We need a fixed-wing drone that takes off and lands vertically as a tricopter, then cruises on its wing. The buyers are university labs and small research groups who fly their own software and don't have a runway. We sell through specialist dealers, about 300 a year, so a dealer or a student must be able to swap a damaged wing, tail or motor with hand tools. It has to carry an open autopilot and a companion computer (56 x 78 mm, 23 high, 12 V, 10 W).

Payload is 150 g, up to 40 mm wide, 35 long and 45 high. It mounts on four M3 screws on a 20 mm square, looks straight down through the middle and gets 12 V at up to 10 W on an XT30. I want 25 km of range at 16 m/s or more, take-off mass under 3.2 kg with payload, and every rotor able to give at least 1.8 times its hover load. Span stays under 1.35 m. With the wings off, the body must fit a case 1,000 x 560 x 250 mm inside. Wings go on and off in five minutes with one hex key, and nobody should have to plug in wing leads by hand. It flies on dry days up to 35 °C and lands on short grass. If one motor circuit fails, the control surfaces must stay alive so it can glide down.

We're a small aircraft shop: milling, turning, laser cutting, sheet work, composites lay-up, foam moulding and printing in several plastics. Local suppliers do injection moulding, castings, extrusions, springs, wire parts and assembled circuit boards.

**Design reasoning**

## What the aircraft has to carry

I plan on 2.65 kg empty and 2.80 kg with payload, a weight of 27.5 N. The cases that size the structure are:

- **Full thrust:** 20 N at each rotor.
- **Cruise at 18 m/s:** dynamic pressure is 198 Pa. The 0.05 m² tailplane at a lift coefficient of 0.5 gives 5 N.
- **Pull-up at 18 m/s to maximum lift:** 0.087 m² of wing on each side at a lift coefficient of 1.2 gives 21 N.
- **Hard landing, taken as 4 g:** the 850 g battery pushes with 0.85 x 9.81 x 4 = 33 N.

## Which rotors work in cruise

| Layout | What decides it |
|---|---|
| Three fixed lift rotors and a cruise motor | The extra motor, propeller and controller weigh about 70 g. Yaw in hover still needs a tilting rotor. Three propellers stand still in cruise. |
| Rear rotor tilts to push | Both front propellers stand still ahead of the wing. Fore-and-aft tilt of a rotor on the centreline gives no yaw. |
| **Front pair tilts, rear fixed** | Two servos, about 67 g. Only one propeller is idle in cruise, and opposite tilt gives yaw. |

I take the third. The front rotors stand 213.5 mm out and 69 mm ahead of the leading edge; the rear one is 311 mm behind it. The centre of gravity is estimated at 43 mm with payload, so each front rotor carries 27.5 x (311 - 43) / 380 / 2 = 9.7 N.

Two rotors turn one way and one the other, leaving no more than one motor's steady 0.15 N m of yaw torque. Opposite tilt of 2° balances it: 2 x 9.7 x 0.2135 x sin 2.1° = 0.15 N m. The range back to 15° leaves plenty for control.

The propellers are 7 inch with three blades. Ideal hover power is about 113 W per rotor; at 50% overall efficiency the three take about 680 W, or 31 A at 22.2 V.

## Wing and range

A 1,200 mm span with chords from about 190 to 141 mm gives 0.195 m². At 18 m/s the lift coefficient is 0.71. With a maximum of 1.2 assumed, it stalls near 14 m/s.

The battery holds 22.2 x 6 = 133 Wh. Using 80% and spending two minutes in hover leaves about 84 Wh. A glide ratio of 7, 50% drive efficiency, 20 W of electronics and 10 W of payload give 170 W in cruise, so about 32 km.

## Getting rotor thrust past the foam

Each front rotor pulls 119 mm ahead of the spar. That is 20 x 0.119 = 2.4 N m of twist, which I don't want in bead foam. Clamping the nacelle to the wing skin alone would put it there.

Instead the nacelle is screwed to an anchor bonded round a 12 x 10 mm carbon sleeve. The sleeve carries the twist at 2,380 x 6 / 1,054 = 14 MPa to a collar on the root rib. Two screwed lugs 111 mm apart can then react it with about 21 N each, even if the rear joiner takes none.

A 10 mm carbon joiner inside the sleeves carries bending. At the body frame it sees 20 x 0.161 = 3.2 N m, or 59 MPa. A pull-up at 18 m/s to maximum lift gives more: 198 x 1.2 x 0.087 x 0.25 = 5.2 N m, or 95 MPa. A one-piece wing would save the joint but could not come off the body in halves or be replaced singly.

## The tilt joint

A servo with its output on the tilt axis turns a yoke directly. A single-sided arm would hang the thrust about 14 mm off the output, loading its bearing with 0.3 N m. A fork with an idler bearing on the far side removes that.

Thrust passes through the tilt axis. The torque comes from air meeting the disc edge-on. With thrust shifted by a tenth of the radius, a 2 N side force 49 mm up and the head's own weight, I expect about 0.3 N m. The servo gives 0.4 N m steadily and 1.2 N m at its peak. Nothing locks the angle if it fails, and the aircraft could then come down on someone. Falling from 20 m at the cruise speed of 18 m/s, it takes 2 s and travels 18 x 2 = 36 m; if the wing still carries, slowing to 14 m/s is worth another 6.5 m of height, and it glides up to 7 x 26.5 = 186 m. The manual must therefore forbid flight over people, have the aircraft change between hover and wing flight no higher than 20 m, and in take-off and landing keep everyone 40 m from its path and the ground ahead clear for 200 m.

The axis is 83.5 mm above the ground and the propeller radius is 89 mm, so full forward tilt on the ground would strike. The autopilot must hold tilt to 75° until airborne, which leaves about 10 mm on a hard floor. Short grass stands higher, so there the hold has to be lower: 45° leaves about 55 mm.

## Tail, legs and control surfaces

An 18 x 1 mm aluminium boom carries the rear rotor and tail. Thrust and tail load together give about 16 MPa at the socket mouth. The lead hole 52 mm behind it governs, with some 50 MPa at its edge, half the 97 MPa fatigue strength of 6061-T6. Carbon would save about 16 g; aluminium takes the cross holes and clamp directly and spreads the rear controller's heat.

The aircraft stands on a 48 mm wide flat on the belly and two legs 69 mm apart.

Four 13 g servos drive the surfaces. The elevator needs about 198 x 0.0135 x 0.033 x 0.4 = 0.035 N m in cruise, against 0.06 N m rated.

## Making 300 a year

| Pieces | Material and process | What it asks of the shape |
|---|---|---|
| Body halves, hatches, wings, tail, surfaces | EPP bead foam, moulded | 3 mm trailing edges; pockets drafted 1.5°, shut-offs 3° |
| Ribs, frames, anchors, nacelles, tail seat, legs, sled, small fittings | PA12, laser-sintered | Undercuts are free; M3 threads are heat-set inserts |
| Yokes, rear motor clamp | 6061-T6, milled | Radiused corners, few set-ups |
| Propeller nuts | 6061-T6, turned | Left-hand thread for the clockwise rotor |
| Boom | 6061-T6 tube, sawn and drilled | Holes in a jig |
| Trays | 2 mm plywood, laser-cut | Flat, slotted into foam |
| Spar covers | EPP sheet, die-cut | Plain strips |
| Tapes and pads | PET film, rubber and soft foam, laser-cut | Flat blanks |
| Pushrods | 304 wire, bent and threaded | One Z bend |
| Rudder link | Acetal, laser-cut and reamed | Bushed eyes |
| Power board | FR4, six layers | 3 oz copper |

The nylon fittings come to eighteen designs. Moulding them would need as many tools for a few hundred sets. Both nacelles use the same shells.

Motors, propellers, servos, controllers, carbon tube, bearings, hinge points, connectors and electronics are bought.

## Power, leads and heat

Each motor outlet has its own 50 A fuse. The converters for controls are fused separately and there is no main fuse, so a motor fault leaves the surfaces powered, provided the battery's own protection board holds until the motor's fuse opens. Each 6 V side supplies 5 A against 2.5 + 2 x 0.8 = 4.1 A.

Floating connectors in the root ribs mate as the wing slides on. Heavy leads stop at the nacelles; the compasses sit about 260 mm further out. Motor leads cross each tilt joint in a slack loop. Tail leads run inside the boom.

Air enters at the front hatch and leaves through the belly.

## Assembly and service

Trays and the boom socket go between the body halves before gluing. Frames, joiner, computer, power harness and autopilot follow. The tail is built on its seat, which is glued and pinned to the boom; one screw locks the boom in its socket. Each wing is finished with its nacelle, slid on and held by two screws.

The battery is strapped to a sled on the bench. The sled hooks under the floor and takes one thumb screw.

## Check against the brief

| Target | Verdict |
|---|---|
| 150 g payload, its size and mounting | Met: 44 x 40 x 50 mm bay, four holes, view port |
| 12 V, 10 W for payload | Met: 30 W rail, computer and radio take 14 W |
| Open autopilot and companion computer | Met: the computer stands 23 mm high in the 27 mm between floor and upper tray |
| Wing, tail or motor swapped with hand tools | Wings, and the boom with tail and rear motor, unscrew and unplug as units. Missed for a single motor: its leads have no plugs and must be soldered. Each needs a plug between motor and controller before release; room for these at nacelle and boom has to be worked out, and so has a bridge on the nacelle that lets the plug out, since the leads pass under a closed one 5.4 x 1.8 mm inside |
| Under 3.2 kg | Met by estimate: 2.80 kg |
| 1.8 times hover load per rotor | Not shown yet: the front pair, the worst, has 20 / 9.7 = 2.06 if 20 N is reached, and about 1.93 in air at 35 °C. Thrust has to be measured, also on a low battery |
| 25 km at 16 m/s | To be tested; about 32 km at 18 m/s |
| Span under 1.35 m | Met: 1.20 m |
| Body in its case | Met: 904 x 500 x 220 mm |
| Wings in five minutes, one key | One 2.5 mm key, no loose plugs; time to be tested |
| Dry days to 35 °C | To be tested |
| Short grass | To be tested |
| Controls survive a motor fault | Provided by the fusing if the battery's protection board outlasts the fuse; their trip curves have to be compared before release, then tested. In hover a motor fault drops the aircraft, as it can't glide below 14 m/s; whether the buyer can accept that is still to be asked |

Weak spots that remain:

- Foam from small closed moulds comes out near 150 g/L. A steam-chest moulder could save an estimated 430 g, but the battery would then have to move aft.
- The sled's fences fix the battery's place, so it cannot slide to trim the balance. The fences themselves have only a few millimetres to move between thumb screw and payload bay. The first aircraft has to be balanced with payload, and ballast at nose or tail settled to suit, before release.
- The power board tolerates all peaks together for seconds only. Held longer, they could burn it before a fuse opens and bring the aircraft down on someone, so the autopilot must watch the battery current and cut thrust back toward the 31 A of hover. How soon it must act has to be measured before release.
- The joiner stays in the body and sets its packed width.

The plugs between motors and controllers and the nacelle bridge that lets them out, needed before release, are not yet in the model.

design.py (build123d, millimetres) builds the pieces and their assembly, and ends with product, the parts list, where each made piece names the folder of its shop programs. Part 1 of 4:

FILE: design.py
"""SwiftWing S7, a tilt-rotor VTOL research aircraft of moulded bead foam.

x points to the left wing tip, y aft from the wing's leading edge, z up from the floor.
Airframe pieces are built about that datum, and handed ones for the left side.
"""
import functools
import math

from build123d import *


DRAFT = 1.5  # of all pockets in foam
SHUT_DRAFT = 3  # of openings in foam, where the mould's halves shut on each other
GAP = 0.2  # glue line round what is let into foam
FIT = 0.3  # play in every printed hole and seat

# Pod rows: y, half width, top, bottom, fullness above and below (2 is an ellipse)
POD = [(-261, 8, 53, 35.5, 2, 2), (-252, 17, 59, 29, 2, 2), (-237, 27, 66, 24, 2.1, 2.2), (-212, 37, 76.5, 19.5, 2.2, 2.4),
       (-172, 47, 90, 12.5, 2.3, 2.6), (-127, 53, 98, 5.5, 2.5, 2.7), (-82, 52.5, 99.5, 2, 3, 2.7), (-42, 51, 97.5, 1.2, 3.6, 2.7),
       (8, 50.5, 96.5, 1.2, 4, 2.7), (58, 50.5, 96, 1.2, 3.8, 2.7), (108, 49.5, 94.5, 4, 3.2, 2.7), (153, 44.5, 92.5, 15.5, 2.7, 2.6),
       (193, 33, 89, 32, 2.4, 2.4), (218, 22.5, 83.5, 42, 2.2, 2.2), (235, 13.5, 75.5, 48.5, 2, 2)]
# The equipment bay inside it
BAY = [(-222, 21, 63, 32, 2.6, 2.8), (-200, 30, 72, 27, 2.6, 3.1), (-172, 37, 80, 22, 2.8, 3.4), (-127, 42, 86, 15, 3, 3.6),
       (-82, 42, 88, 12, 3.4, 3.6), (-42, 41, 86, 10, 3.8, 3.6), (0, 41, 79.5, 10, 4, 3.6), (58, 41, 79.5, 10, 4, 3.6),
       (108, 39.5, 74, 14, 4, 3.6), (140, 36.5, 69, 21, 4, 3.4), (172, 33, 69, 32, 3.6, 3)]
SOLE_Y, SOLE_HALF, SOLE_RAMP = (-45, 60), 24, (32, 7.5)  # it stands on this flat of the belly and on the rear legs
PEGS, PEG_D, PEG_L = [(-26, 90.5), (-2, 5)], 4.5, 5  # y, z of the keys between the halves
VENT_Y, VENT_HALF = (138, 166), 24  # air outlet in the belly; fingers reach the plugs of computer and rear rotor through it
SIDE_POCKETS, SIDE_POCKET_X = [((-124, -74), (34, 58)), ((-6, 60), (30, 69))], 43  # y and z of the wall pockets for receivers and radio
FLOOR_ROOM, FLOOR_ROOM_X = [(-143, 18), (131, 18), (137, 21), (137, 30), (-143, 30)], 28.6  # the bay is squared off over its floor

# Hatches
HATCH_PLAY = 0.4
CROWN_X = 12  # so far out the pod's top is flat, and the seats' square ends lean for the mould
CANOPY_RIM = [(-262, 73), (-250, 62.5), (-241, 59), (-226, 58), (-206, 57.5), (-180, 59.5), (-156, 62.5), (-132, 67), (-108, 72.5), (-91, 78), (-76, 85),
              (-68, 87.5)]
CANOPY_PLAN = [(56, -90, 0), (41, -67, 25), (26, -49.5, 22)]  # x, y and radius of the rear corners
CANOPY_HOLLOW = [(-170, 13, 85.5, 30, 4, 2), (-155, 24, 87, 30, 3.6, 2), (-135, 33, 89, 30, 3.4, 2), (-105, 34, 90.5, 30, 3.4, 2),
                 (-76, 29, 91, 30, 3, 2)]
CANOPY_OPENING = [(34, -100), (34, -62), (27, -53.5), (20, CANOPY_PLAN[-1][1] + HATCH_PLAY)]
INLET_Y, INLET_HALF, INLET_FLOOR = (-214, -168.5), (3, 11.5), (75.5, 81)  # flush air inlet: tip and mouth
HATCH_PLAN = [(29.5, -4, 1.5), (29.5, 51, 3), (44.5, 57, 6), (44.5, 153.5, 26)]
HATCH_SEAT = [(-20, 86), (78, 86), (139, 75.5), (170, 75.5)]  # y, z of its underside
HATCH_OPENING = [(24, 8), (24, 55), (34, 59), (34, 138), (28, 147), (12, 150), (12, HATCH_PLAN[-1][1] + HATCH_PLAY)]
TONGUE_HALF, TONGUE_L, TONGUE_T = 10, 8, 4.5
CANOPY_TONGUE_Z, HATCH_TONGUE_Z = 85.2, 74  # their top faces
MAGNET_D, MAGNET_T = 6, 3
CANOPY_MAGNET, HATCH_MAGNET = (-232, 58.3), (2, 86)  # y, z where each pair meets; the top hatch is lifted by its antenna
NOTCH_Y, NOTCH_Z, NOTCH_X = (-224, -206), (50, 62), 27  # a fingertip gets under the front hatch's left edge

# Wing: straight leading edge, flat underside, upper side a wedge over the rear 55%
TRAILING_Y, TRAILING_SWEEP = 195, 5.6
WING_Z, NOSE_Z, WEDGE = 69.5, 78, 9.6
EDGE_T = 3  # of all trailing edges: the thinnest wall that beads fill
ROOT_X, ROOT_PLAY = 54, 0.1
STUB = [(20, -33), (ROOT_X, -11.5)]  # x, and y of the leading edge
ROOT_FILLET = [(46, -17), (54, -11.5), (62, -7), (70, -3.4), (78, -1), (86, 0)]
# Upswept tip: x, y and z of the leading edge, y and z of the trailing edge, share of the full thickness
TIP = [(560, 2.5, 78.3, 140.1, 72.4, 0.96), (568, 14, 80.2, 139.5, 74, 0.84), (576, 33, 83, 139.6, 76.8, 0.67), (584, 61, 86.4, 140.4, 81.3, 0.5),
       (592, 97, 90.8, 142.2, 88.2, 0.36), (600, 136, 95, 145, 96.8, 0.28)]
TIP_X, TIP_EDGE_T = 552, 5.5  # where it is steep, its trailing edge is so high
SPAR_Y, SPAR_Z, SLEEVE_D, SLEEVE_L, JOINER_D, JOINER_L = 50, 78.5, 12, 400, 10, 500
JOINER_PLAY = 0.1  # telescoping tube is ground so much under its size
PIN_Y, PIN_Z, PIN_D, PIN_L = 112, 76, 6, 184  # rear joiner
COLLAR_D, ROOT_COLLAR_X = 16, 76  # root rib and nacelle anchor close round the sleeve, which takes the rotor's moment in torsion
COVER_W, COVER_T, COVER_L = 20, 3, 112  # three strips close each spar groove
COVER_X = [78, 237, 349.4]
WING_SCREW_X, WING_SCREWS = 76, [(18, 81), (129, 75.5)]  # y, and z where the rib's lug lies on the frame's tongue
RIB_T, LUG_W, LUG_T = 2.5, 10, 2
RIB_OUTLINE = [(12, 70.3), (136, 70.3), (136, 77.5), (84, 86.3), (50, 88.5), (12, 84)]
# Wing connector: each half snaps into a window, in which it floats
PLUG_Y, PLUG_Z, PLUG_W, PLUG_H, PLUG_L, PLUG_FLOAT = 77, 77.5, 23, 8, 10, 0.4
LATCH_W, LATCH_T, LATCH_BARB, LATCH_RECESS, PLUG_STOP = 27.6, 0.9, 1.1, 1.2, 1.3
PLUG_ROOM = (LATCH_W + 2 * (LATCH_BARB + PLUG_FLOAT + GAP), PLUG_H + 2 * (PLUG_STOP + PLUG_FLOAT + GAP))
POWER_PIN_X = 8.5
COMPASS, COMPASS_AT = (22, 18, 6), (472, 78)  # far from all heavy leads
# Grooves under the wing: corners, width and top
GROOVES = [([(ROOT_X, PLUG_Y), (213, PLUG_Y)], 11, 79), ([(213, 75), (240, 70), (296, 70), (306, 64)], 4, 76.5),
           ([(213, 80), (300, 102), (355, 102), (448, COMPASS_AT[1]), COMPASS_AT], 2.4, 73.5)]
# Tapes keep the leads in; the outer two hold the compass lead at its bends and over the aileron's rod
GROOVE_TAPE, GROOVE_TAPES = (68, 16), [(96, PLUG_Y), (164.5, PLUG_Y), (268, 72), (327.5, 105), (420, 84.5)]

# Control surfaces turn on pinned hinge points, and a tape seals each gap
HINGE_GAP, TAPE_W, TAPE_T, TAPE_LAP, STRIP_CORNER = 0.8, 12, 0.05, 3, 1
HINGE_D, HINGE_L, HINGE_PIN_D, HINGE_EYE_T, HINGE_HOLE = 2.5, 13.5, 0.8, 0.9, (2.6, 14)  # lengths from the pin
AILERON_X, AILERON_L, AILERON_CHORD, AILERON_THROW = 410, 260, 38, 20
AILERON_HORN = -65  # along the hinge from its middle, as are the hinge points
AILERON_POINTS, ELEVATOR_POINTS, RUDDER_POINTS = (-105, 0, 105), (-170, -35, 35, 170), (-55, 0, 55)
ELEVATOR_L, ELEVATOR_THROW, RUDDER_THROW = 410, 20, 25
TAIL_CHORD, TAIL_WEDGE = 33, 3  # of elevator and rudder
ROD_D, ROD_L, ROD_BEND, ROD_CROSS, ROD_TAIL, ROD_THREAD, ROD_PITCH = 1.6, 50, 2.4, 2, 3, 12, 0.35  # M1.6
ROD_JOG = ROD_BEND + ROD_CROSS / 2  # from the servo's arm to the rod and the horn
CLEVIS_D, CLEVIS_L, CLEVIS_SLOT, CLEVIS_GRIP = 4, 18, 7, 8  # lengths from its pin; the rod is screwed in so far
ROD_END = ROD_L - CLEVIS_L + CLEVIS_GRIP
PIN_PLAY, HORN_DRILL = 0.05, 1.7  # in every eye of a linkage; a horn's printed eye is cleared with the drill
HORN_T, HORN_PEGS, HORN_PEG = 1.6, (9, 15), (2.7, 2.1, 2.8)  # y of its two pegs; their diameters and length
LINK_T, LINK_BUSH_D, LINK_BUSH_L = 1.5, 3.2, 2

# Tail
BOOM_D, BOOM_WALL, BOOM_Z, BOOM_Y = 18, 1, 62, (180, 455)
BOOM_LOCK_Y, BOOM_PIN_Y, BOOM_LEAD_Y, BOOM_HOLES = 200, 392, 274, (3.4, 3.1, 9)  # for lock screw, pins and grommet
XT60 = (15.5, 8.1, 16)  # the rear rotor's plug comes out with the boom
BOOM_PLUG_L, BOOM_PLUG_WALL, BOOM_PLUG_Z, BOOM_INSERT_Z = 14, 1.2, 60.5, 54.5
SOCKET_D, SOCKET_Y, SOCKET_FLANGE, SOCKET_BOSS = 22, (176, 222), (44, 34, 3), 15
TAIL_Z, TAIL_HALF, TAIL_NOSE, TAIL_EDGE = 58.5, 229, (459.5, 532), 605.5
FIN_Z, FIN_NOSE, FIN_EDGE = (70.5, 220), (409, 475), 555
SEAT = [(366, 12.5, 74.5, 49.5, 2, 2), (380, 13.5, 75.5, 48.5, 2, 2), (430, 13.5, 75.5, 48.5, 2, 2), (462, 13.5, 75.5, 48.5, 2.1, 2.1),
        (480, 13.8, 74.5, 46.5, 2.3, 2.6),
        (496, 14, 72.5, 38, 2.6, 3.6), (512, 14, 70.5, 35.5, 2.8, 4.5), (535, 14, 70, 35.5, 2.8, 4.5), (553, 13, 69, 36.5, 2.8, 4)]
SEAT_RELIEF_D, SEAT_RELIEFS = 23, [(374, 387), (398, 447), (457, 473)]  # lightened between its lands
SHELF_Y = 510  # behind it the seat lies under the tailplane
HUMP = [(SHELF_Y - 2, 12, 70.4, 55, 2.4, 2), (535, 9.5, 70.2, 55.5, 2.4, 2), (553, 6.5, 69.5, 56, 2.2, 2), (562, 3, 64, 56.5, 2, 2)]
STIFFENER_D, TAIL_ROD_Y, TAIL_ROD_L, FIN_ROD_Y, FIN_ROD_Z = 3, 552, 380, 467, (60, 160)
FERRULE_D, FERRULE_Z, FIN_SCREW_Z = 8, 52.5, 49  # the fin's plug and its screw
FIN_KEY_Z = 73  # the fin's foot over the boom
RUDDER_SERVO_Y, RUDDER_SERVO_Z, RUDDER_ARM = 496, 58, 26
RUDDER_BAR_T, RUDDER_STEP = 4.5, 2.5  # the horn's bar, and its step up to the rudder's foot
ELEVATOR_SERVO_X, ELEVATOR_SERVO_Z = 6, 45
DUCT_X, DUCT_Z = (-10.5, -5.5), (57.5, 66.5)  # a servo's plug, 7.9 x 2.7, passes straight through into the boom

# Nacelles and tilt joints
NACELLE_X, TILT_Y, TILT_Z, TILT_RANGE = 213.5, -69, 83.5, [-15, 90]
NACELLE_HALF, NACELLE_TOP, NACELLE_BOTTOM, NACELLE_FRONT = 14, 92, 74.5, -55
FLANGE_HALF, FLANGE_Y, SPINE_END, SPINE_CORNER = 16.5, 38, 36, 8
NACELLE_TONGUE_Y = -66  # both shells reach on over the servo, inside the yoke
KEEL_Y, KEEL_Z, RAMP_Y = 86, WING_Z - 2.5, (-36, 8)  # the lower shell runs on under the wing and covers the leads
POST_X, POST_Y, POST_Z, POST_D, FOOT_D, FOOT_Z = 9, 28, 82.5, 7.8, 6.5, 68.5  # both shells are spigoted on the anchor
SEAT_SLOT = 0.6  # of each pair of spigot seats one is round and the other so much longer; the keel screws' holes are slots too
ANCHOR_HALF, ANCHOR_Y, ANCHOR_Z, ANCHOR_COLLAR, ANCHOR_WAY, KEEL_SCREW = 14.5, (21, 66.5), 84, 21, 5.5, (10, 62)
PHASE_Y, PHASE_D, BRIDGE_Y = -36.5, 1.8, (-46, -43)  # the motor's leads rise through the nacelle and are gripped under a bridge
ESC_L, ESC_W, ESC_T, ESC_LAND, ESC_HOLES = 34, 17, 6, 2, [(-10, -5.5), (10, 5.5)]  # each hangs in its rotor's wash
TILT_SERVO_W, TILT_SERVO_H, TILT_SERVO_Y = 24, 14, (-12, 24)  # about its axis
TILT_SERVO_SCREWS, WASHER_T = [(x, y) for y in (7, 19) for x in (-7.5, 7.5)], 0.5
TILT_SPLINE_D, TILT_SPLINE_L, TILT_ARM_W, TILT_ARM_L, TILT_HUB_D, ARM_PLAY = 5.9, 3.5, 5, 15.5, 9, 0.04
YOKE_HALF, YOKE_CHEEK, YOKE_L, YOKE_H, YOKE_T, YOKE_EYE, YOKE_FILLET = 17, 3, 26, 21.5, 3, 7, 4
IDLER_D, IDLER_BORE, IDLER_W, IDLER_FLANGE = 8, 3, 4, (9.5, 0.9)  # F693
IDLER_SEAT = IDLER_D + 0.02  # G7, for retaining compound: a safe press would pinch so small a bearing
LEAD_NOTCH_D, LEAD_NOTCH_BEVEL = 8, 0.8  # in the motor plate's edges

# Rotors
MOTOR_D, MOTOR_H, MOTOR_BASE_D, MOTOR_BASE_T, MOTOR_PCD, STATOR_D, STATOR_H = 34, 20.5, 29.2, 3.5, 19, 28, 6.5
SHAFT_D, SHAFT_L = 5, 14
HUB_D, HUB_H, NUT_H, NUT_THREAD = 17, 7, 16.5, 8.5
NUT_PITCH, NUT_CORE_L, TOMMY_D, TOMMY_Z = 0.8, 10, 1.6, 12.8
TOMMY_SPOT_D, TOMMY_SPOT_X = 2.5, 3.4  # spot faces, on which the drill starts and ends square
NUT_PROFILE = [(8, 0), (8, 1.5), (3.3, 14.5)]  # radius and height, up to its round tip
NUT_TIP_R = (NUT_PROFILE[-1][0] ** 2 + (NUT_H - NUT_PROFILE[-1][1]) ** 2) / 2 / (NUT_H - NUT_PROFILE[-1][1])
# Blade rows: radius, chord, pitch angle, thickness, height above the seat
BLADE = [(5, 7, 25, 3, 3.2), (14, 12, 32, 2.6, 3.2), (24, 13.5, 31, 2, 3.4), (44, 11, 23, 1.6, 4.6), (66, 8, 16, 1.2, 5.8), (89, 5, 11, 0.9, 7)]
REAR_Y, SADDLE_HALF, SADDLE_L, SADDLE_H, CLAMP_GAP, CLAMP_X, CLAMP_Y = 311, 14.5, 28, 15.5, 0.5, 11.7, 10
CAP_H, CAP_BACK, CAP_BEVEL, CAP_EAR, CLAMP_CORNER = 12.5, 8.5, 1, 7.5, 2
SET_SCREW_Z, CLAMP_THREAD = 3.5, 10
DOWEL_Y, DOWEL_D, DOWEL_L, DOWEL_Z, DOWEL_SEAT = -10.5, 3, 8, 7, 2.98  # it stands the motor upright on the boom
MOTOR_HOLE_D, MOTOR_RELIEF_D, MOTOR_HEAD_D, CLAMP_HOLE_D, LEAD_IN = 3.4, 8, 6, 2.8, 0.3
LEG_SPLAY, LEG_T, LEG_TOP_X = 21, 4, 11
LEG_ROOT_T, LEG_TAB_T = 7.5, 4  # the legs thicken inward toward the boom
LEG_SLEEVE_D = 4  # steel sleeves take the clamp screws' pull through the tabs
LEG_OUTLINE = [(326, 0), (348, 0), (363, 66), (343, 66)]  # y, and distance down the leg
LEG_WINDOW = [(332, 11), (346, 11), (349.5, 47), (343, 47)]

# Equipment
TRAY_T = 2
FLOOR_Z, FLOOR_PLAN = 16, [(12, -157), (28, -138), (34, -100), (37, -70), (37, 85), (32, 115), (26, 132)]
DECK_Z, DECK_PLAN, DECK_NOTCH = 45, [(44, 56), (43, 108), (40, 139)], (11, 118)
NOSE_TRAY_Z, NOSE_TRAY_PLAN = 30, [(22, -214), (34, -186), (38, -170)]
# The battery is strapped to a sled on the bench; the sled hooks under the floor, and one thumb screw holds its nose on a boss
BATTERY, BATTERY_Y, STRAP_Y, STRAP_W, STRAP_T, GRIP_T = (54, 145, 50), -64.5, (-105, -25), 16, 1.2, 1
SLED_T, SLED_Y, SLED_FENCE, SLED_WINDOWS = 3, (-139.5, 14), 8, [(-125, 16), (-3, 16)]  # y and length of each window
HOOK_HALF, HOOK_Y, HOOK_T, HOOK_WINDOW = 10, (11, 21), 2.2, -30
BOSS_Y, BOSS_D, BOSS_H, BOSS_FLANGE = -149, 10, 5, (14, 2)
AS150, AS150_Y = (24, 13, 27), -110  # each half of the battery's connector, and where they meet on top of the pack
PAYLOAD_Y, PAYLOAD_HOLES, LENS_D, BELLY_PORT = 36, (20, 20), 18, 28  # a bay 44 x 40 x 50 at the centre of gravity
XT30, PAYLOAD_SOCKET = (10.2, 5.2, 14), (-32, 42)  # x and y of its mouth
COMPUTER, COMPUTER_Y, COMPUTER_FEET = (56, 78, 20), 97, (46, 62)
COMPUTER_SCREWS, KEY_HOLE = (-31, 31), 7  # on its middle line, reached through the belly
AUTOPILOT, AUTOPILOT_Y, PAD = (54, 39, 16), 77, (12, 12, 3)  # between the joiners
PORT_X, PORT_Y, BANK_X = 6, (-13.5, -4.5, 4.5, 13.5), 20  # its sockets and servo banks
BOARD, BOARD_CORNER, BOARD_Y, STANDOFF_H = (64, 68, 2), 3, 132.5, 8
# Screw holes, wire pads (plus, minus) and sockets on the power board, from its middle
BOARD_HOLES = [(side * 28.7, y) for y in (-21.5, 1.5) for side in (1, -1)]
BATTERY_PADS, BATTERY_PAD_HOLE, MOTOR_PAD_HOLE = [(8, -29.3), (-3, -29.3)], 4.4, 3
MOTOR_PADS = [[(side * 28, -7.5), (side * 28, -13.5)] for side in (1, -1)]
REAR_OUTLET, REAR_OUTLET_PITCH, REAR_OUTLET_MOUTH = -9, 7.2, 7  # XT60 under the board, its plus pin at +x: y of its pins, and of its mouth
RAIL_SOCKETS, RAIL_SOCKET_Y = {"6VR": -18.85, "12V": -6.1, "5V": 6.1, "6VL": 18.85}, 1.5
RADIO, RADIO_Y, GNSS_RECEIVER, GNSS_RECEIVER_Y = (38, 40, 12), 34, (34, 22, 7), 36
RECEIVER, RECEIVER_Y, AIRSPEED_Y = (18, 32, 7), -104, -184
PITOT_D, PITOT_Z, PITOT_Y = 4, 44.5, (-298, -234)
PITOT_COLLAR_D, NIPPLE_X = 5, 1.5
HOSE_D, HOSE_BORE = 3, 1.5  # silicone hose, stretched over the nipples of pitot and airspeed sensor
BUSH_D, BUSH_L = 9, 18
ANTENNA_Y, ANTENNA_Z, ANTENNA_X, WHIP_L = -45, 57, 78.5, 110
GNSS_Y, GNSS_Z, GNSS_D, GNSS_H = 32, 96, 22, 51
MOUNT_D, MOUNT_L, MOUNT_FLANGE, MOUNT_X = 11, 10, (17, 2), 51.5
SMA_D, SMA_PITCH, SMA_L = 6.35, 0.706, 6  # 1/4-36 UNS

# Micro servo, 13 g: case, ears, collar and spline
SERVO_L, SERVO_W, SERVO_UP, SERVO_DOWN, SERVO_AXIS = 22.8, 12.2, 6.8, 15.9, 6.1
SERVO_EARS, SERVO_EAR_T, SERVO_HOLES = 32.3, 2.5, 27.8
SERVO_COLLAR, SERVO_SPLINE_D, SERVO_SPLINE_L, SERVO_ARM_T = 4, 4.8, 3, 1.5
SERVO_ARM_HOLES = (9, 12, 15)
SERVO_MID = SERVO_AXIS - SERVO_L / 2
SERVO_TOP = SERVO_UP + SERVO_COLLAR + SERVO_SPLINE_L + 1.2
SERVO_ARM_Z = SERVO_TOP - SERVO_ARM_T / 2
AILERON_SERVO_Z = 74


def tan(degrees):
    return math.tan(math.radians(degrees))


def sin(degrees):
    return math.sin(math.radians(degrees))


def cos(degrees):
    return math.cos(math.radians(degrees))


def trailing_edge(x):
    return TRAILING_Y - x * tan(TRAILING_SWEEP)


# Hinge frames: X along the hinge, Y aft, Z out of the taped face
AILERON_T = EDGE_T + AILERON_CHORD / cos(TRAILING_SWEEP) * tan(WEDGE)
AILERON_SLOPE = math.degrees(math.atan2(AILERON_T - EDGE_T, AILERON_CHORD))
AILERON_Y = trailing_edge(AILERON_X) - AILERON_CHORD / cos(TRAILING_SWEEP)
TAIL_T = EDGE_T + 2 * TAIL_CHORD * tan(TAIL_WEDGE)
HINGE_DEPTH = TAIL_T / 2  # of all hinge pins under the taped face
PIVOT = Pos(0, 0, -HINGE_DEPTH)
HORN_DROP = SERVO_ARM_HOLES[1] - HINGE_DEPTH
ELEVATOR_HINGE = Pos(0, TAIL_EDGE - TAIL_CHORD, TAIL_Z + TAIL_T / 2)
LINK_Z = RUDDER_SERVO_Z + SERVO_TOP  # top of the rudder's arm and horn
RUDDER_L = FIN_Z[1] - LINK_Z - RUDDER_STEP
RUDDER_HINGE = Pos(-TAIL_T / 2, FIN_EDGE - TAIL_CHORD, FIN_Z[1] - RUDDER_L / 2) * Rot(0, -90, 0)
RUDDER_TAPE_L = RUDDER_L - 4
LINK_PINS = [(0, 0), (0, RUDDER_HINGE.position.Y - RUDDER_SERVO_Y)]
# Hinge points and horns in those frames; an aileron has sockets for the horn of either side
AILERON_PINS = [Pos(x, 0, 0) * PIVOT * Rot(-AILERON_SLOPE, 0, 0) for x in AILERON_POINTS]
ELEVATOR_PINS, RUDDER_PINS = ([Pos(x, 0, 0) * PIVOT for x in points] for points in (ELEVATOR_POINTS, RUDDER_POINTS))
AILERON_HORNS = [PIVOT * Pos(side * AILERON_HORN, 0, HORN_DROP - SERVO_ARM_HOLES[2]) for side in (1, -1)]
ELEVATOR_HORN = PIVOT * Pos(ELEVATOR_SERVO_X + SERVO_ARM_Z + ROD_JOG, 0, -SERVO_ARM_HOLES[1]) * Rot(TAIL_WEDGE, 0, 0) * Pos(0, 0, HORN_DROP)


def aileron_hinge(side):
    return Pos(side * AILERON_X, AILERON_Y, WING_Z + AILERON_T) * Rot(0, 0, -side * TRAILING_SWEEP)


def servo_ahead(drop):
    """How far a servo's axis lies ahead of the hinge when it is so much lower: arm and horn are parallel."""
    return math.sqrt(ROD_L**2 - drop**2)


def aileron_servo(side):
    """The servo lies on its side with its output toward the wing tip and its long end aft."""
    drop, along = WING_Z + AILERON_T - HINGE_DEPTH - AILERON_SERVO_Z, AILERON_HORN - ROD_JOG - SERVO_ARM_Z
    return aileron_hinge(side) * PIVOT * Plane((side * along, -servo_ahead(drop), -drop), (0, -1, 0), (side, 0, 0)).location


ELEVATOR_SERVO_Y = ELEVATOR_HINGE.position.Y - servo_ahead(TAIL_Z - ELEVATOR_SERVO_Z)
ELEVATOR_SERVO = Plane((ELEVATOR_SERVO_X, ELEVATOR_SERVO_Y, ELEVATOR_SERVO_Z), (0, -1, 0), (1, 0, 0)).location
RUDDER_SERVO = Pos(0, RUDDER_SERVO_Y, RUDDER_SERVO_Z) * Rot(0, 0, 90)
SERVO_SCREWS = [Pos(SERVO_MID + way * SERVO_HOLES / 2, 0, 0) for way in (-1, 1)]
# Speed controllers, X aft and Z out of their seats: under a nacelle's ramp, and under the clamp cap
RAMP_SLOPE = math.degrees(math.atan2(NACELLE_BOTTOM - KEEL_Z, RAMP_Y[1] - RAMP_Y[0]))
HANGING = Plane((0, 0, 0), (0, 1, 0), (0, 0, -1)).location
NACELLE_ESC = Pos(0, sum(RAMP_Y) / 2, (NACELLE_BOTTOM + KEEL_Z) / 2) * Rot(-RAMP_SLOPE, 0, 0) * HANGING
CAP_ESC = Pos(0, 0, -CAP_H) * HANGING
CAP_ESC_HOLES = [(v, u) for u, v in ESC_HOLES]
MOTOR_HOLES = [(MOTOR_PCD / 2 * cos(a), MOTOR_PCD / 2 * sin(a)) for a in (45, 135, 225, 315)]
CLAMP_HOLES = [(i * CLAMP_X, j * CLAMP_Y) for j in (-1, 1) for i in (-1, 1)]
LOW = (Align.CENTER, Align.CENTER, Align.MIN)
HIGH = (Align.CENTER, Align.CENTER, Align.MAX)


# ---------------------------------------------------------------- shapes that several pieces use


def corners(sizes):
    return [(i * sizes[0] / 2, j * sizes[1] / 2) for j in (-1, 1) for i in (-1, 1)]


def around(middle, size):
    return middle - size / 2, middle + size / 2


def rectangle(u, v):
    return [(u[0], v[0]), (u[1], v[0]), (u[1], v[1]), (u[0], v[1])]


def both_sides(half):
    """An outline from the corners of its half at +x."""
    return [*half, *((-p[0], *p[1:]) for p in reversed(half))]


def outline(points, grow=0):
    """A face through corners (u, v) or (u, v, radius)."""
    if sum(a[0] * b[1] - a[1] * b[0] for a, b in zip(points, [*points[1:], points[0]])) < 0:
        points = points[::-1]
    with BuildSketch() as sketch:
        Polygon(*(p[:2] for p in points), align=None)
        for u, v, *radius in points:
            if radius and radius[0]:
                fillet(sketch.vertices().sort_by_distance((u, v, 0))[0], radius[0])
        if grow:
            offset(amount=grow, kind=Kind.INTERSECTION)
    return sketch.sketch.face()


def prism(plane, points, height, draft=0, grow=0):
    """An outline drawn on a plane and extruded along its normal."""
    with BuildPart() as body:
        extrude(plane * outline(points, grow), height, dir=plane.z_dir, taper=draft)
    return body.part


def block(x, y, z):
    return prism(Plane.XY.offset(z[0]), rectangle(x, y), z[1] - z[0])


def pocket(x, y, top, floor=WING_Z - 3, draft=DRAFT):
    """A drafted pocket that opens downward; x and y are its sizes at the top."""
    return prism(Plane.XY.offset(floor), rectangle(x, y), top - floor, draft, (top - floor) * tan(draft))


def rod(start, end, d, end_d=None):
    """A cylinder or cone between two points."""
    way = Vector(end) - Vector(start)
    plane = Plane(start, z_dir=way)
    return Solid.make_cone(d / 2, end_d / 2, way.length, plane) if end_d else Solid.make_cylinder(d / 2, way.length, plane)


def groove(points, width, top):
    """Drafted slots that open downward, from point to point."""
    return [Pos(*a) * Rot(0, 0, math.degrees(math.atan2(b[1] - a[1], b[0] - a[0]))) * pocket((-1, math.dist(a, b) + 1), around(0, width), top)
            for a, b in zip(points, points[1:])]


def other_hand(shape):
    with BuildPart() as twin:
        add(shape.mirror(Plane.YZ))
    return twin.part


def with_twin(half):
    with BuildPart() as whole:
        add(half)
        mirror(about=Plane.YZ)
    return whole.part


def even(rows, count):
    """Rows at even steps, on curves that pass through the given ones and never overshoot them."""
    steps = [math.hypot(b[0] - a[0], 2 * max(abs(v - u) for u, v in zip(a[1:4], b[1:4]))) for a, b in zip(rows, rows[1:])]
    rates = [[(v - u) / h for u, v in zip(a, b)] for a, b, h in zip(rows, rows[1:], steps)]
    slopes = [rates[0], *([2 * p * q / (p + q) if p * q > 0 else 0 for p, q in zip(a, b)] for a, b in zip(rates, rates[1:])), rates[-1]]
    out = []
    for i in range(count):
        s, k = i * sum(steps) / (count - 1), 0
        while k < len(steps) - 1 and s > steps[k]:
            s, k = s - steps[k], k + 1
        t, h = s / steps[k], steps[k]
        out.append([(1 + 2 * t) * (1 - t) ** 2 * a + t * (1 - t) ** 2 * h * p + t * t * (3 - 2 * t) * b + t * t * (t - 1) * h * q
                    for a, b, p, q in zip(rows[k], rows[k + 1], slopes[k], slopes[k + 1])])
    return out


def body_section(y, half, top, bottom, above, below, draft, whole):
    """A rounded section across y, or its half at +x; top and bottom fall away from the middle by the draft."""
    points, middle, count = [], (top + bottom) / 2, 16
    for k in range(count + 1):
        across, up = sin(180 * k / count), cos(180 * k / count)
        power = above if up > 0 else below
        reach = (abs(across) ** power + abs(up) ** power) ** (-1 / power)
        x = half * across * reach
        points.append(Vector(x, y, middle + (top - middle - x * tan(draft)) * up * reach))
    if whole:
        points += [Vector(-p.X, p.Y, p.Z) for p in points[-2:0:-1]]
        return Face(Wire([Edge.make_spline(points[count:] + points[:count], periodic=True, parameters=list(range(2 * count + 1)))]))
    step = half * math.pi / count
    side = Edge.make_spline(points, [Vector(way * step, 0, -step * tan(draft)) for way in (1, -1)], parameters=list(range(count + 1)), scale=False)
    return Face(Wire([side, Edge.make_line(points[-1], points[0])]))


def body(rows, count, draft=0, whole=True):
    with BuildPart() as smooth:
        loft([body_section(*row, draft, whole) for row in even(rows, count)])
    return smooth.part


def wing_section(x, nose=0, tip=None, sag=0):
    """The airfoil at x. nose: y of its leading edge; tip: a row of TIP; sag: lowers its underside, for draft."""
    chord, top, floor = trailing_edge(TIP_X if tip else x), WING_Z + EDGE_T, WING_Z - sag

    def wedge(share):
        return share * chord, top + (1 - share) * chord * tan(WEDGE)

    def place(y, z):
        if not tip:
            return Vector(x, y, z)
        front, front_z, back, back_z, thick = tip[1:]
        u = y / chord
        rise = (z - NOSE_Z - u * (top - NOSE_Z)) * thick - (1 - thick) * TIP_EDGE_T * u * (z == floor)
        return Vector(x, front + u * (back - front), front_z + u * (back_z - front_z) + rise)

    upper = [place(*p) for p in ((nose, NOSE_Z), (nose, NOSE_Z + 0.036 * chord), wedge(0.21), wedge(0.45))]
    lower = [place(*p) for p in ((0.2 * chord, floor), (0.06 * chord, floor), (nose, floor + 2.5), (nose, NOSE_Z))]
    tail = [upper[-1], place(chord, top), place(chord, floor), lower[0]]
    return Face(Wire([Edge.make_bezier(*upper), *(Edge.make_line(a, b) for a, b in zip(tail, tail[1:])), Edge.make_bezier(*lower)]))


def tail_section(plane, nose, edge):
    """The symmetric airfoil of tailplane and fin, along the plane's x: a round nose on a wedge."""
    chord = edge - nose

    def flank(share, way):
        return nose + share * chord, way * (EDGE_T / 2 + (1 - share) * chord * tan(TAIL_WEDGE))

    with BuildSketch(plane) as section:
        with BuildLine():
            for way in (1, -1):
                Bezier((nose, 0), (nose, 0.8 * flank(0.4, way)[1]), flank(0.14, way), flank(0.4, way))
                Line(flank(0.4, way), flank(1, way))
            Line(flank(1, 1), flank(1, -1))
        make_face()
    return section.sketch.face()


# ---------------------------------------------------------------- fuselage and hatches, EPP bead foam


@functools.cache
def pod_skin():
    """The left half of the pod with its wing stub and its sole."""
    low, (run, rise) = SOLE_HALF * tan(DRAFT), SOLE_RAMP
    with BuildPart() as skin:
        loft([wing_section(*STUB[0], sag=0.9), wing_section(*STUB[1])], ruled=True)
        add(body(POD, 32, DRAFT, whole=False))
        add(side_cut([(SOLE_Y[0] - run, rise), (SOLE_Y[0], low, 60), (SOLE_Y[1], low, 60), (SOLE_Y[1] + run, rise)], SOLE_HALF))
    return skin.part


def side_cut(points, x, draft=DRAFT, start=0):
    """An outline in y and z, drawn from the middle plane out to x; it has its size there."""
    return prism(Plane.YZ.offset(start), points, x - start, draft, (x - start) * tan(draft))


def over(line, reach=70, top=125, spline=False):
    """All that lies above a line in y and z; it rises outward by 1 degree, which is the seat's draft."""
    faces = []
    for x in (0, reach):
        points = [Vector(x, y, z + x * tan(1)) for y, z in line]
        last = Vector(x, -30, points[-1].Z) if spline else points[-1]
        rest = [*(points[-1:] + [last] if spline else points), Vector(x, last.Y, top), Vector(x, points[0].Y, top), points[0]]
        curve = [Edge.make_spline(points)] if spline else []
        faces.append(Face(Wire([*curve, *(Edge.make_line(a, b) for a, b in zip(rest, rest[1:]))])))
    with BuildPart() as room:
        loft(faces, ruled=True)
    return room.part


def canopy_plan(grow=0, draft=0):
    return prism(Plane.XY.offset(50), both_sides([(66, -275, 0), (66, -100, 0), *CANOPY_PLAN]), 70, draft, grow + 38 * tan(draft))


def hatch_plan(grow=0, draft=0):
    return prism(Plane.XY.offset(70), both_sides(HATCH_PLAN), 50, draft, grow + 16 * tan(draft))


def magnet_pocket(y, z, way):
    return rod((0, y, z - way), (0, y, z + way * MAGNET_T), MAGNET_D + 2 * GAP, MAGNET_D + 0.1)


def mount_frame(side):
    """An antenna mount's outer face, with Z outward: side 1 and -1 in the pod's walls, 0 on the top hatch."""
    return Plane((side * MOUNT_X, ANTENNA_Y, ANTENNA_Z), (0, 1, 0), (side, 0, 0)).location if side else Pos(0, GNSS_Y, GNSS_Z) * Rot(0, 0, 90)


def seat_end(y, way):
    """Leans the seat's wall at a hatch's square end, which lies at y and looks aft (1) or forward (-1)."""
    wall = y + way * HATCH_PLAY
    return prism(Plane.XY.offset(70), [(0, y), (CROWN_X, y), (CROWN_X, wall), (0, wall + way * CROWN_X * tan(SHUT_DRAFT))], 50)


@functools.cache
def hatch_seats():
    return (over(CANOPY_RIM, spline=True) & (canopy_plan(HATCH_PLAY) + seat_end(CANOPY_PLAN[-1][1], 1)),
            over(HATCH_SEAT) & (hatch_plan(HATCH_PLAY) + seat_end(HATCH_PLAN[0][1], -1)))


@functools.cache
def fuselage_openings():
    """For pitot and boom; in the belly, for the boom's screw, the cooling air, the payload's view and the computer's screws"""
    belly = [(around(BOOM_LOCK_Y, 8.5), (20, BOOM_Z), 4.3), (VENT_Y, (0, 35), VENT_HALF), (around(PAYLOAD_Y, BELLY_PORT), (-3, FLOOR_Z - 1), BELLY_PORT / 2),
             *((around(COMPUTER_Y + y, KEY_HOLE), (-3, FLOOR_Z + 1), KEY_HOLE / 2) for y in COMPUTER_SCREWS)]
    return [rod((0, POD[0][0] - 3, PITOT_Z), (0, BAY[0][0] + 3, PITOT_Z), BUSH_D + GAP),
            rod((0, SOCKET_Y[1] - 1, BOOM_Z), (0, POD[-1][0] + 3, BOOM_Z), BOOM_D + 1, BOOM_D + GAP),
            *(side_cut(rectangle(y, z), half, SHUT_DRAFT) for y, z, half in belly)]


@functools.cache
def fuselage_hollows():
    """What the mould's core leaves free in the left half"""
    axis, wide, high = (0, 0, BOOM_Z), SOCKET_FLANGE[0] / 2 + GAP, around(BOOM_Z, SOCKET_FLANGE[1] + 2 * GAP)
    rounds = [((BAY[-1][0] - 2, SOCKET_Y[0] + 1), BOOM_D + 1), ((SOCKET_Y[0] - GAP, SOCKET_Y[1] + GAP), SOCKET_D + 2 * GAP)]
    ledge, plug = HATCH_PLAN[-1][0] + HATCH_PLAY, around(PLUG_Y, PLUG_ROOM[0])
    hollows = [body(BAY, 20, DRAFT, whole=False), *hatch_seats()]
    hollows += [prism(Plane.XY.offset(60), both_sides(opening), 35) for opening in (CANOPY_OPENING, HATCH_OPENING)]
    hollows += [rod(Vector(axis) + (0, y[0], 0), Vector(axis) + (0, y[1], 0), d) for y, d in rounds]
    hollows += [*fuselage_openings(), side_cut(rectangle((BOOM_Y[0] - GAP, BOOM_Y[0] + SOCKET_FLANGE[2] + GAP), high), wide, 0.5),
                side_cut(FLOOR_ROOM, FLOOR_ROOM_X),
                side_cut(rectangle(around(BOSS_Y, BOSS_FLANGE[0] + 2 * GAP), (FLOOR_Z - BOSS_FLANGE[1] - GAP, 28)), BOSS_FLANGE[0] / 2 + GAP),
                side_cut(rectangle((HATCH_PLAN[-1][1] - 5, HATCH_PLAN[-1][1] + TONGUE_L + 1), (64, HATCH_TONGUE_Z)), TONGUE_HALF + 0.6)]
    hollows += [side_cut(rectangle(y, z), SIDE_POCKET_X, start=28) for y, z in SIDE_POCKETS]
    hollows += [magnet_pocket(*CANOPY_MAGNET, -1), magnet_pocket(*HATCH_MAGNET, -1)]
    for z, plan in ((FLOOR_Z, FLOOR_PLAN), (DECK_Z, DECK_PLAN), (NOSE_TRAY_Z, NOSE_TRAY_PLAN)):
        hollows.append(prism(Plane.XY.offset(z), both_sides(plan), TRAY_T + GAP, grow=GAP))
    hollows += [rod((0, SPAR_Y, SPAR_Z), (ROOT_X - RIB_T, SPAR_Y, SPAR_Z), JOINER_D + 2, JOINER_D + 0.6),
                side_cut(rectangle(around(PIN_Y, PIN_D + 0.6), (PIN_Z - 3.3, PIN_Z + 6)), ledge, start=25),
                rod((25, PIN_Y, PIN_Z), (ROOT_X - RIB_T, PIN_Y, PIN_Z), PIN_D + 0.5, PIN_D + 0.1),
                side_cut(rectangle(plug, around(PLUG_Z, PLUG_ROOM[1])), ROOT_X - RIB_T, start=25), side_cut(rectangle(plug, (PLUG_Z, 88)), ledge, start=25),
                rod((30, ANTENNA_Y, ANTENNA_Z), (MOUNT_X + 3, ANTENNA_Y, ANTENNA_Z), MOUNT_D + 0.8, MOUNT_D + GAP),
                rod((30, ANTENNA_Y, ANTENNA_Z), (MOUNT_X - MOUNT_L, ANTENNA_Y, ANTENNA_Z), MOUNT_FLANGE[0] + 1.2, MOUNT_FLANGE[0] + 0.6)]
    return hollows


def finger_notch():
    ring = [(y, z, 5 * (z == NOTCH_Z[0])) for y, z in rectangle(NOTCH_Y, NOTCH_Z)]
    return prism(Plane.YZ.offset(NOTCH_X + 15), ring, -15, SHUT_DRAFT)


def frame_recess():
    return prism(Plane.YZ.offset(ROOT_X - RIB_T), [(12, 66), (136, 66), *RIB_OUTLINE[2:]], 8, grow=GAP)


def pegs(play):
    """Keys that stand on the right half and enter sockets in the left one."""
    return [rod((0, y, z), (PEG_L + play, y, z), PEG_D + play, PEG_D - 0.6 + play) for y, z in PEGS]


@functools.cache
def fuselage_half():
    with BuildPart() as half:
        add(pod_skin())
        for hollow in (*fuselage_hollows(), frame_recess()):
            add(hollow, mode=Mode.SUBTRACT)
    return half.part


def make_fuselage_left():
    with BuildPart() as half:
        add(fuselage_half())
        add([*pegs(GAP), finger_notch()], mode=Mode.SUBTRACT)
    return half.part


def make_fuselage_right():
    with BuildPart() as half:
        add(other_hand(fuselage_half()))
        add(pegs(0))
    return half.part


def tongue(y, top, root):
    """Hangs from a hatch's rear edge at y and reaches aft under the pod's deck"""
    side = [(y - 9, root), (y - 8, top - TONGUE_T), (y + TONGUE_L - 0.2, top - TONGUE_T), (y + TONGUE_L, top - 1), (y + TONGUE_L - 3, top), (y + 0.25, top),
            (y - 0.1, root)]
    return prism(Plane.YZ.offset(-TONGUE_HALF), side, 2 * TONGUE_HALF)


def canopy_tongue():
    return tongue(CANOPY_PLAN[-1][1], CANOPY_TONGUE_Z, CANOPY_RIM[-1][1] + 2)


def hatch_tongue():
    return tongue(HATCH_PLAN[-1][1], HATCH_TONGUE_Z, HATCH_SEAT[-1][1] + 2)


def canopy_lugs():
    """They hang inside the pod's walls and centre the hatch"""
    return [prism(Plane.XY.offset(69), rectangle(around(side * 35, 6), (-158, -142)), -12, DRAFT) for side in (1, -1)]


def inlet():
    """The flush inlet: a ramp that widens toward its mouth."""
    with BuildPart() as scoop:
        faces = []
        for y, half, floor, lean in zip(INLET_Y, INLET_HALF, INLET_FLOOR, (-0.5, 1)):
            ring = [(-half, y, floor), (half, y, floor), (half + 2, y + lean, floor + 18), (-half - 2, y + lean, floor + 18)]
            faces.append(Face(Wire.make_polygon(ring)))
        loft(faces, ruled=True)
    return scoop.part


def canopy_hollows():
    return [body(CANOPY_HOLLOW, 8) & block((-60, 60), (-200, -50), (61, 100)) + block((-60, 60), (-200, -50), (55, 61)), magnet_pocket(*CANOPY_MAGNET, 1)]


@functools.cache
def canopy_skin():
    return with_twin(pod_skin() & canopy_plan(draft=1) & over(CANOPY_RIM, spline=True))


def make_front_hatch():
    with BuildPart() as hatch:
        add(canopy_skin())
        for hollow in (*canopy_hollows(), inlet()):
            add(hollow, mode=Mode.SUBTRACT)
        add([canopy_tongue(), *canopy_lugs()])
    return hatch.part


def hatch_hollows():
    """Magnet pocket, and seat for the antenna mount"""
    low = HATCH_SEAT[0][1]
    return [magnet_pocket(*HATCH_MAGNET, 1), rod((0, GNSS_Y, low - 1), (0, GNSS_Y, GNSS_Z + 2), MOUNT_D + 0.7, MOUNT_D + GAP)]


@functools.cache
def hatch_skin():
    return with_twin(pod_skin() & hatch_plan(draft=1) & over(HATCH_SEAT))


def make_top_hatch():
    with BuildPart() as hatch:
        add(hatch_skin())
        add(hatch_hollows(), mode=Mode.SUBTRACT)
        add(hatch_tongue())
    return hatch.part


# ---------------------------------------------------------------- wing and tail, EPP bead foam


@functools.cache
def wing_skin():
    with BuildPart() as skin:
        loft([wing_section(x, nose) for x, nose in ROOT_FILLET])
        loft([wing_section(*ROOT_FILLET[-1]), wing_section(TIP_X)], ruled=True)
        loft([wing_section(TIP_X), *(wing_section(row[0], tip=row) for row in TIP)])
    return skin.part


def surface_cutout(length, chord, thick, bevel):
    """The room of a control surface, in its hinge frame: the V groove opens away from the tape."""
    with BuildPart() as room:
        rings = [(1, 0), (-thick - 6, thick + 7)]
        loft([Plane.XY.offset(z) * outline(rectangle(around(0, length + 2 + 2 * drop * tan(SHUT_DRAFT)),
                                                     (-HINGE_GAP - (drop - 1) * tan(bevel), chord + 25 + drop * tan(SHUT_DRAFT)))) for z, drop in rings])
    return room.part

@functools.cache
def wing_hollows():
    """Grooves and pockets that open to the underside"""
    rib, screw, anchor = ROOT_X + ROOT_PLAY + RIB_T, WING_SCREW_X + LUG_W / 2 + GAP, around(NACELLE_X, 2 * (ANCHOR_COLLAR + GAP))
    hollows = [pocket((30, ROOT_X + ROOT_PLAY), (-30, 210), 94), aileron_hinge(1) * surface_cutout(AILERON_L, AILERON_CHORD, AILERON_T, 10)]
    hollows.append(prism(Plane.YZ.offset(ROOT_X - 2), [(11.5, 66), (136.5, 66), *RIB_OUTLINE[2:]], rib - ROOT_X + 2, grow=0.01))
    for y, z, d, x in ((SPAR_Y, SPAR_Z, SLEEVE_D + GAP, (ROOT_X, rib + SLEEVE_L - 2)), (PIN_Y, PIN_Z, PIN_D + 3 + GAP, (ROOT_X, PIN_L / 2 + 2.5)),
                       (SPAR_Y, SPAR_Z, COLLAR_D + GAP, (ROOT_X, ROOT_COLLAR_X + GAP)), (SPAR_Y, SPAR_Z, COLLAR_D + GAP, anchor)):
        lean = (z - 66) * tan(DRAFT)
        hollows.append(prism(Plane.YZ.offset(x[0]), [(y - d / 2 - lean, 66), (y + d / 2 + lean, 66), (y + d / 2, z + d / 2, d / 2 - 0.2),
                                                     (y - d / 2, z + d / 2, d / 2 - 0.2)], x[1] - x[0]))
    hollows += [pocket((COVER_X[0] - GAP, COVER_X[0] + COVER_L + GAP), around(SPAR_Y, COVER_W + GAP), WING_Z + COVER_T),
                pocket((COVER_X[1] - GAP, COVER_X[2] + COVER_L + GAP), around(SPAR_Y, COVER_W + GAP), WING_Z + COVER_T)]
    for y, z in WING_SCREWS:
        hollows += [pocket((ROOT_X, screw), around(y, LUG_W + 2 * GAP), z + LUG_T), rod((WING_SCREW_X, y, z), (WING_SCREW_X, y, 92), 6.3, 5.8)]
    hollows += [pocket((ROOT_X, rib + 30), around(PLUG_Y, PLUG_ROOM[0]), PLUG_Z + PLUG_ROOM[1] / 2), pocket(around(NACELLE_X, 15), (-6, SPAR_Y), 80),
                pocket(around(NACELLE_X, 2 * ANCHOR_HALF + GAP), (ANCHOR_Y[0] - GAP, ANCHOR_Y[1] + GAP), ANCHOR_Z),
                pocket(around(NACELLE_X, 24), (ANCHOR_Y[1] - 2, KEEL_Y - 2.5), 79.5),
                pocket(around(COMPASS_AT[0], COMPASS[0] + 2 * GAP), around(COMPASS_AT[1], COMPASS[1] + 2 * GAP), WING_Z + COMPASS[2])]
    hollows += [slot for row in GROOVES for slot in groove(*row)]
    hollows += [rod((NACELLE_X + way * POST_X, POST_Y, POST_Z), (NACELLE_X + way * POST_X, POST_Y, 93), POST_D + 0.5, POST_D + FIT) for way in (1, -1)]
    servo = aileron_servo(1)
    flat, top = Pos(servo.position.X, servo.position.Y, 0) * Rot(0, 0, -TRAILING_SWEEP), AILERON_SERVO_Z + SERVO_W / 2
    hollows += [flat * pocket((-SERVO_DOWN - GAP, SERVO_TOP + 6), around(-SERVO_MID, SERVO_L + 2 * GAP), top),
                flat * pocket((-GAP, SERVO_EAR_T + GAP), around(-SERVO_MID, SERVO_EARS + 2 * GAP), top),
                flat * pocket((-SERVO_DOWN - 8, 8 - SERVO_DOWN), (-SERVO_AXIS - 7, 0), 77)]
    return hollows


def hinge_holes(pins, way):
    """Drilled after moulding, aft (1) into a control surface or forward (-1) into its panel"""
    return [pin * rod((0, 0, 0), (0, way * HINGE_HOLE[1], 0), HINGE_HOLE[0]) for pin in pins]


def drilled(blank, pins, way):
    with BuildPart() as piece:
        add(blank)
        add(hinge_holes(pins, way), mode=Mode.SUBTRACT)
    return piece.part


@functools.cache
def wing_blank():
    with BuildPart() as wing:
        add(wing_skin())
        for hollow in wing_hollows():
            add(hollow, mode=Mode.SUBTRACT)
    return wing.part


@functools.cache
def make_wing_left():
    return drilled(wing_blank(), [aileron_hinge(1) * pin for pin in AILERON_PINS], -1)


def make_wing_right():
    return other_hand(make_wing_left())


def surface_outline(chord, slope, thick, bevel):
    """Section of a control surface about its hinge: the taped face falls by slope, and the nose is bevelled."""
    edge = -chord * tan(slope)
    heel = HINGE_GAP + thick * tan(bevel)
    return [(HINGE_GAP, -HINGE_GAP * tan(slope)), (chord, edge), (chord, edge - EDGE_T), (heel, -thick + heel / chord * (thick + edge - EDGE_T))]


def horn_pegs(play=0):
    return [rod((0, y, -0.5), (0, y, HORN_PEG[2] + play), HORN_PEG[0] + play, HORN_PEG[1] + play) for y in HORN_PEGS]


def control_surface(length, section, horns=()):
    with BuildPart() as surface:
        extrude(Plane.YZ * outline(section), length / 2, both=True)
        for horn in horns:
            add([horn * socket for socket in horn_pegs(GAP)], mode=Mode.SUBTRACT)
    return surface.part


def aileron_blank():
    return control_surface(AILERON_L, surface_outline(AILERON_CHORD, AILERON_SLOPE, AILERON_T, 14), AILERON_HORNS)


def elevator_blank():
    return control_surface(ELEVATOR_L, surface_outline(TAIL_CHORD, TAIL_WEDGE, TAIL_T, 8), [ELEVATOR_HORN])


def rudder_blank():
    return control_surface(RUDDER_L, surface_outline(TAIL_CHORD, TAIL_WEDGE, TAIL_T, 8))


def make_aileron():
    return drilled(aileron_blank(), AILERON_PINS, 1)


def make_elevator():
    return drilled(elevator_blank(), ELEVATOR_PINS, 1)


def make_rudder():
    return drilled(rudder_blank(), RUDDER_PINS, 1)


@functools.cache
def tailplane_skin():
    with BuildPart() as half:
        loft([tail_section(Plane((x, 0, TAIL_Z), (0, 1, 0), (1, 0, 0)), nose, TAIL_EDGE) for x, nose in zip((0, TAIL_HALF), TAIL_NOSE)], ruled=True)
    return with_twin(half.part)


@functools.cache
def hump():
    """The end of the tail fairing, moulded on the tailplane."""
    return body(HUMP, 8)


def tailplane_hollows():
    underside = TAIL_Z - EDGE_T / 2 - (TAIL_EDGE - TAIL_ROD_Y) * tan(TAIL_WEDGE)
    return [pocket(around(0, 2 * SEAT[-2][1] + GAP), (440, SHELF_Y + 0.1), 72, 48, SHUT_DRAFT),
            ELEVATOR_HINGE * surface_cutout(ELEVATOR_L, TAIL_CHORD, TAIL_T, 4),
            pocket(around(0, TAIL_ROD_L + 1), around(TAIL_ROD_Y, STIFFENER_D + 0.05), underside + STIFFENER_D, 52)]


def tailplane_blank():
    with BuildPart() as tailplane:
        add(tailplane_skin())
        add(hump())
        for hollow in tailplane_hollows():
            add(hollow, mode=Mode.SUBTRACT)
    return tailplane.part


def make_tailplane():
    return drilled(tailplane_blank(), [ELEVATOR_HINGE * pin for pin in ELEVATOR_PINS], -1)


@functools.cache
def fin_skin():
    with BuildPart() as skin:
        loft([tail_section(Plane((0, 0, z), (0, 1, 0), (0, 0, 1)), nose, FIN_EDGE) for z, nose in zip(FIN_Z, FIN_NOSE)], ruled=True)
    return skin.part


def fin_hollows():
    """They open to the left side: rudder room, stiffener groove, the foot's step and the servo arm's window."""
    left = Plane((0, 0, 0), (0, 0, 1), (-1, 0, 0)).location  # X up, Y aft, Z to the right
    return [RUDDER_HINGE * surface_cutout(RUDDER_L + 20, TAIL_CHORD, TAIL_T, 4),
            left * pocket((60, FIN_ROD_Z[1] + 0.5), around(FIN_ROD_Y, STIFFENER_D + 0.05), STIFFENER_D / 2, -10),
            left * pocket((60, FIN_KEY_Z), (395, BOOM_Y[1] + 3), 8, -10, SHUT_DRAFT),
            left * pocket((60, LINK_Z + 2.5), around(RUDDER_SERVO_Y, 17), 8, -10, SHUT_DRAFT)]


def fin_blank():
    with BuildPart() as fin:
        add(fin_skin())
        for hollow in fin_hollows():
            add(hollow, mode=Mode.SUBTRACT)
    return fin.part


def make_fin():
    return drilled(fin_blank(), [RUDDER_HINGE * pin for pin in RUDDER_PINS], -1)


def strip(length, width, thick):
    with BuildPart() as flat:
        with BuildSketch():
            RectangleRounded(length, width, STRIP_CORNER)
        extrude(amount=thick)
    return flat.part


def make_spar_cover():
    return strip(COVER_L, COVER_W, COVER_T)


def make_aileron_tape():
    return strip(AILERON_L, TAPE_W, TAPE_T)


def make_elevator_tape():
    return strip(ELEVATOR_L, TAPE_W, TAPE_T)


def make_rudder_tape():
    return strip(RUDDER_TAPE_L, TAPE_W, TAPE_T)


def make_groove_tape():
    return strip(*GROOVE_TAPE, TAPE_T)


def make_grip_pad():
    return strip(BATTERY[0] - 10, STRAP_Y[1] - STRAP_Y[0] + STRAP_W, GRIP_T)


def make_damping_pad():
    return strip(*PAD)


# ---------------------------------------------------------------- printed nylon fittings

INSERT_D, INSERT_L = 4, 4
M3_COARSE = 3.6  # ISO 273 clearance hole


def bore(start, end, d):
    add(rod(start, end, d), mode=Mode.SUBTRACT)


def slot(x, y, z, d, longer, angle=0):
    """An upright hole from z[0] to z[1] that is drawn out along x, or at an angle to it; round if it is no longer."""
    with BuildSketch(Plane.XY.offset(z[0]), mode=Mode.PRIVATE) as hole:
        with Locations((x, y)):
            if longer:
                SlotCenterToCenter(longer, d, rotation=angle)
            else:
                Circle(d / 2)
    add(Solid.extrude(hole.sketch.face(), (0, 0, z[1] - z[0])), mode=Mode.SUBTRACT)


def insert_hole(mouth, way, depth):
    """For a heat-set M3 insert, with room behind it for the screw's tip."""
    bore(mouth, Vector(mouth) + Vector(0, 0, way * INSERT_L), INSERT_D)
    bore(mouth, Vector(mouth) + Vector(0, 0, way * depth), 3.2)


def plug_window(face, way):
    """For one half of the wing connector, in a plate that runs from its face along x; the barbs lie in the recess."""
    high = around(PLUG_Z, PLUG_H + 2 * PLUG_FLOAT)
    for wide, depth in ((LATCH_W + 2 * PLUG_FLOAT, RIB_T), (PLUG_ROOM[0], LATCH_RECESS)):
        add(block(sorted((face, face + way * depth)), around(PLUG_Y, wide), high), mode=Mode.SUBTRACT)


def make_wing_frame_left():
    """Glued into the wing stub: it carries both joiners, the wing socket and two tongues"""
    face, tip = ROOT_X, WING_SCREW_X + 4.5
    with BuildPart() as frame:
        add(prism(Plane.YZ.offset(face - RIB_T), RIB_OUTLINE, RIB_T))
        for y, z in WING_SCREWS:
            add(prism(Plane.XY.offset(z - 5.2), [(face - 1, y - 4.5), (tip, y - 4.5, 3), (tip, y + 4.5, 3), (face - 1, y + 4.5)], 5.2))
            add(prism(Plane.XZ.offset(-y - 5), [(tip - 1.5, z), (tip, z - 1), (tip, z)], 10), mode=Mode.SUBTRACT)  # lead-in for the rib's lug
            insert_hole((WING_SCREW_X, y, z), -1, 6)
        for y, z, d in ((SPAR_Y, SPAR_Z, JOINER_D), (PIN_Y, PIN_Z, PIN_D)):
            bore((face - 5, y, z), (face, y, z), d + FIT)
            add(rod((face - 0.4, y, z), (face, y, z), d + FIT, d + FIT + 0.8), mode=Mode.SUBTRACT)
        plug_window(face, -1)
    return frame.part


def make_wing_frame_right():
    return other_hand(make_wing_frame_left())


def sleeve_bore(x):
    """A glue seat round the spar sleeve, with a lead-in at each end."""
    bore((x[0], SPAR_Y, SPAR_Z), (x[1], SPAR_Y, SPAR_Z), SLEEVE_D + FIT)
    for end, way in zip(x, (1, -1)):
        add(rod((end, SPAR_Y, SPAR_Z), (end + way * 0.4, SPAR_Y, SPAR_Z), SLEEVE_D + FIT + 0.8, SLEEVE_D + FIT), mode=Mode.SUBTRACT)


def make_root_rib_left():
    """Glued into the wing root: its lugs are screwed down on the frame's tongues"""
    face = ROOT_X + ROOT_PLAY
    with BuildPart() as rib:
        add(prism(Plane.YZ.offset(face), RIB_OUTLINE, RIB_T))
        add([rod((face, PIN_Y, PIN_Z), (PIN_L / 2 + 2, PIN_Y, PIN_Z), PIN_D + 3), rod((face, SPAR_Y, SPAR_Z), (ROOT_COLLAR_X, SPAR_Y, SPAR_Z), COLLAR_D)])
        for y, z in WING_SCREWS:
            add(block((face, WING_SCREW_X + LUG_W / 2), around(y, LUG_W), (z, z + LUG_T)))
            add(block((face, face + RIB_T), around(y, 9.4), (z - 8, z)), mode=Mode.SUBTRACT)
            bore((WING_SCREW_X, y, z), (WING_SCREW_X, y, z + LUG_T), 3.4)
        sleeve_bore((face, ROOT_COLLAR_X))
        bore((face, PIN_Y, PIN_Z), (PIN_L / 2 + 0.3, PIN_Y, PIN_Z), PIN_D + FIT)
        bore((face, PIN_Y, PIN_Z), (PIN_L / 2 + 2, PIN_Y, PIN_Z), 4)
        add(rod((face, PIN_Y, PIN_Z), (face + 0.5, PIN_Y, PIN_Z), PIN_D + FIT + 1, PIN_D + FIT), mode=Mode.SUBTRACT)
        plug_window(face, 1)
    return rib.part


def make_root_rib_right():
    return other_hand(make_root_rib_left())


def wing_under_nacelle():
    """The wing's section at the nacelle's inner edge, where it is thickest; both nacelles share their shells."""
    x = NACELLE_X - FLANGE_HALF
    with BuildPart() as wing:
        extrude(Pos(-x - 20, 0, 0) * wing_section(x), 40, dir=(1, 0, 0))
    return wing.part
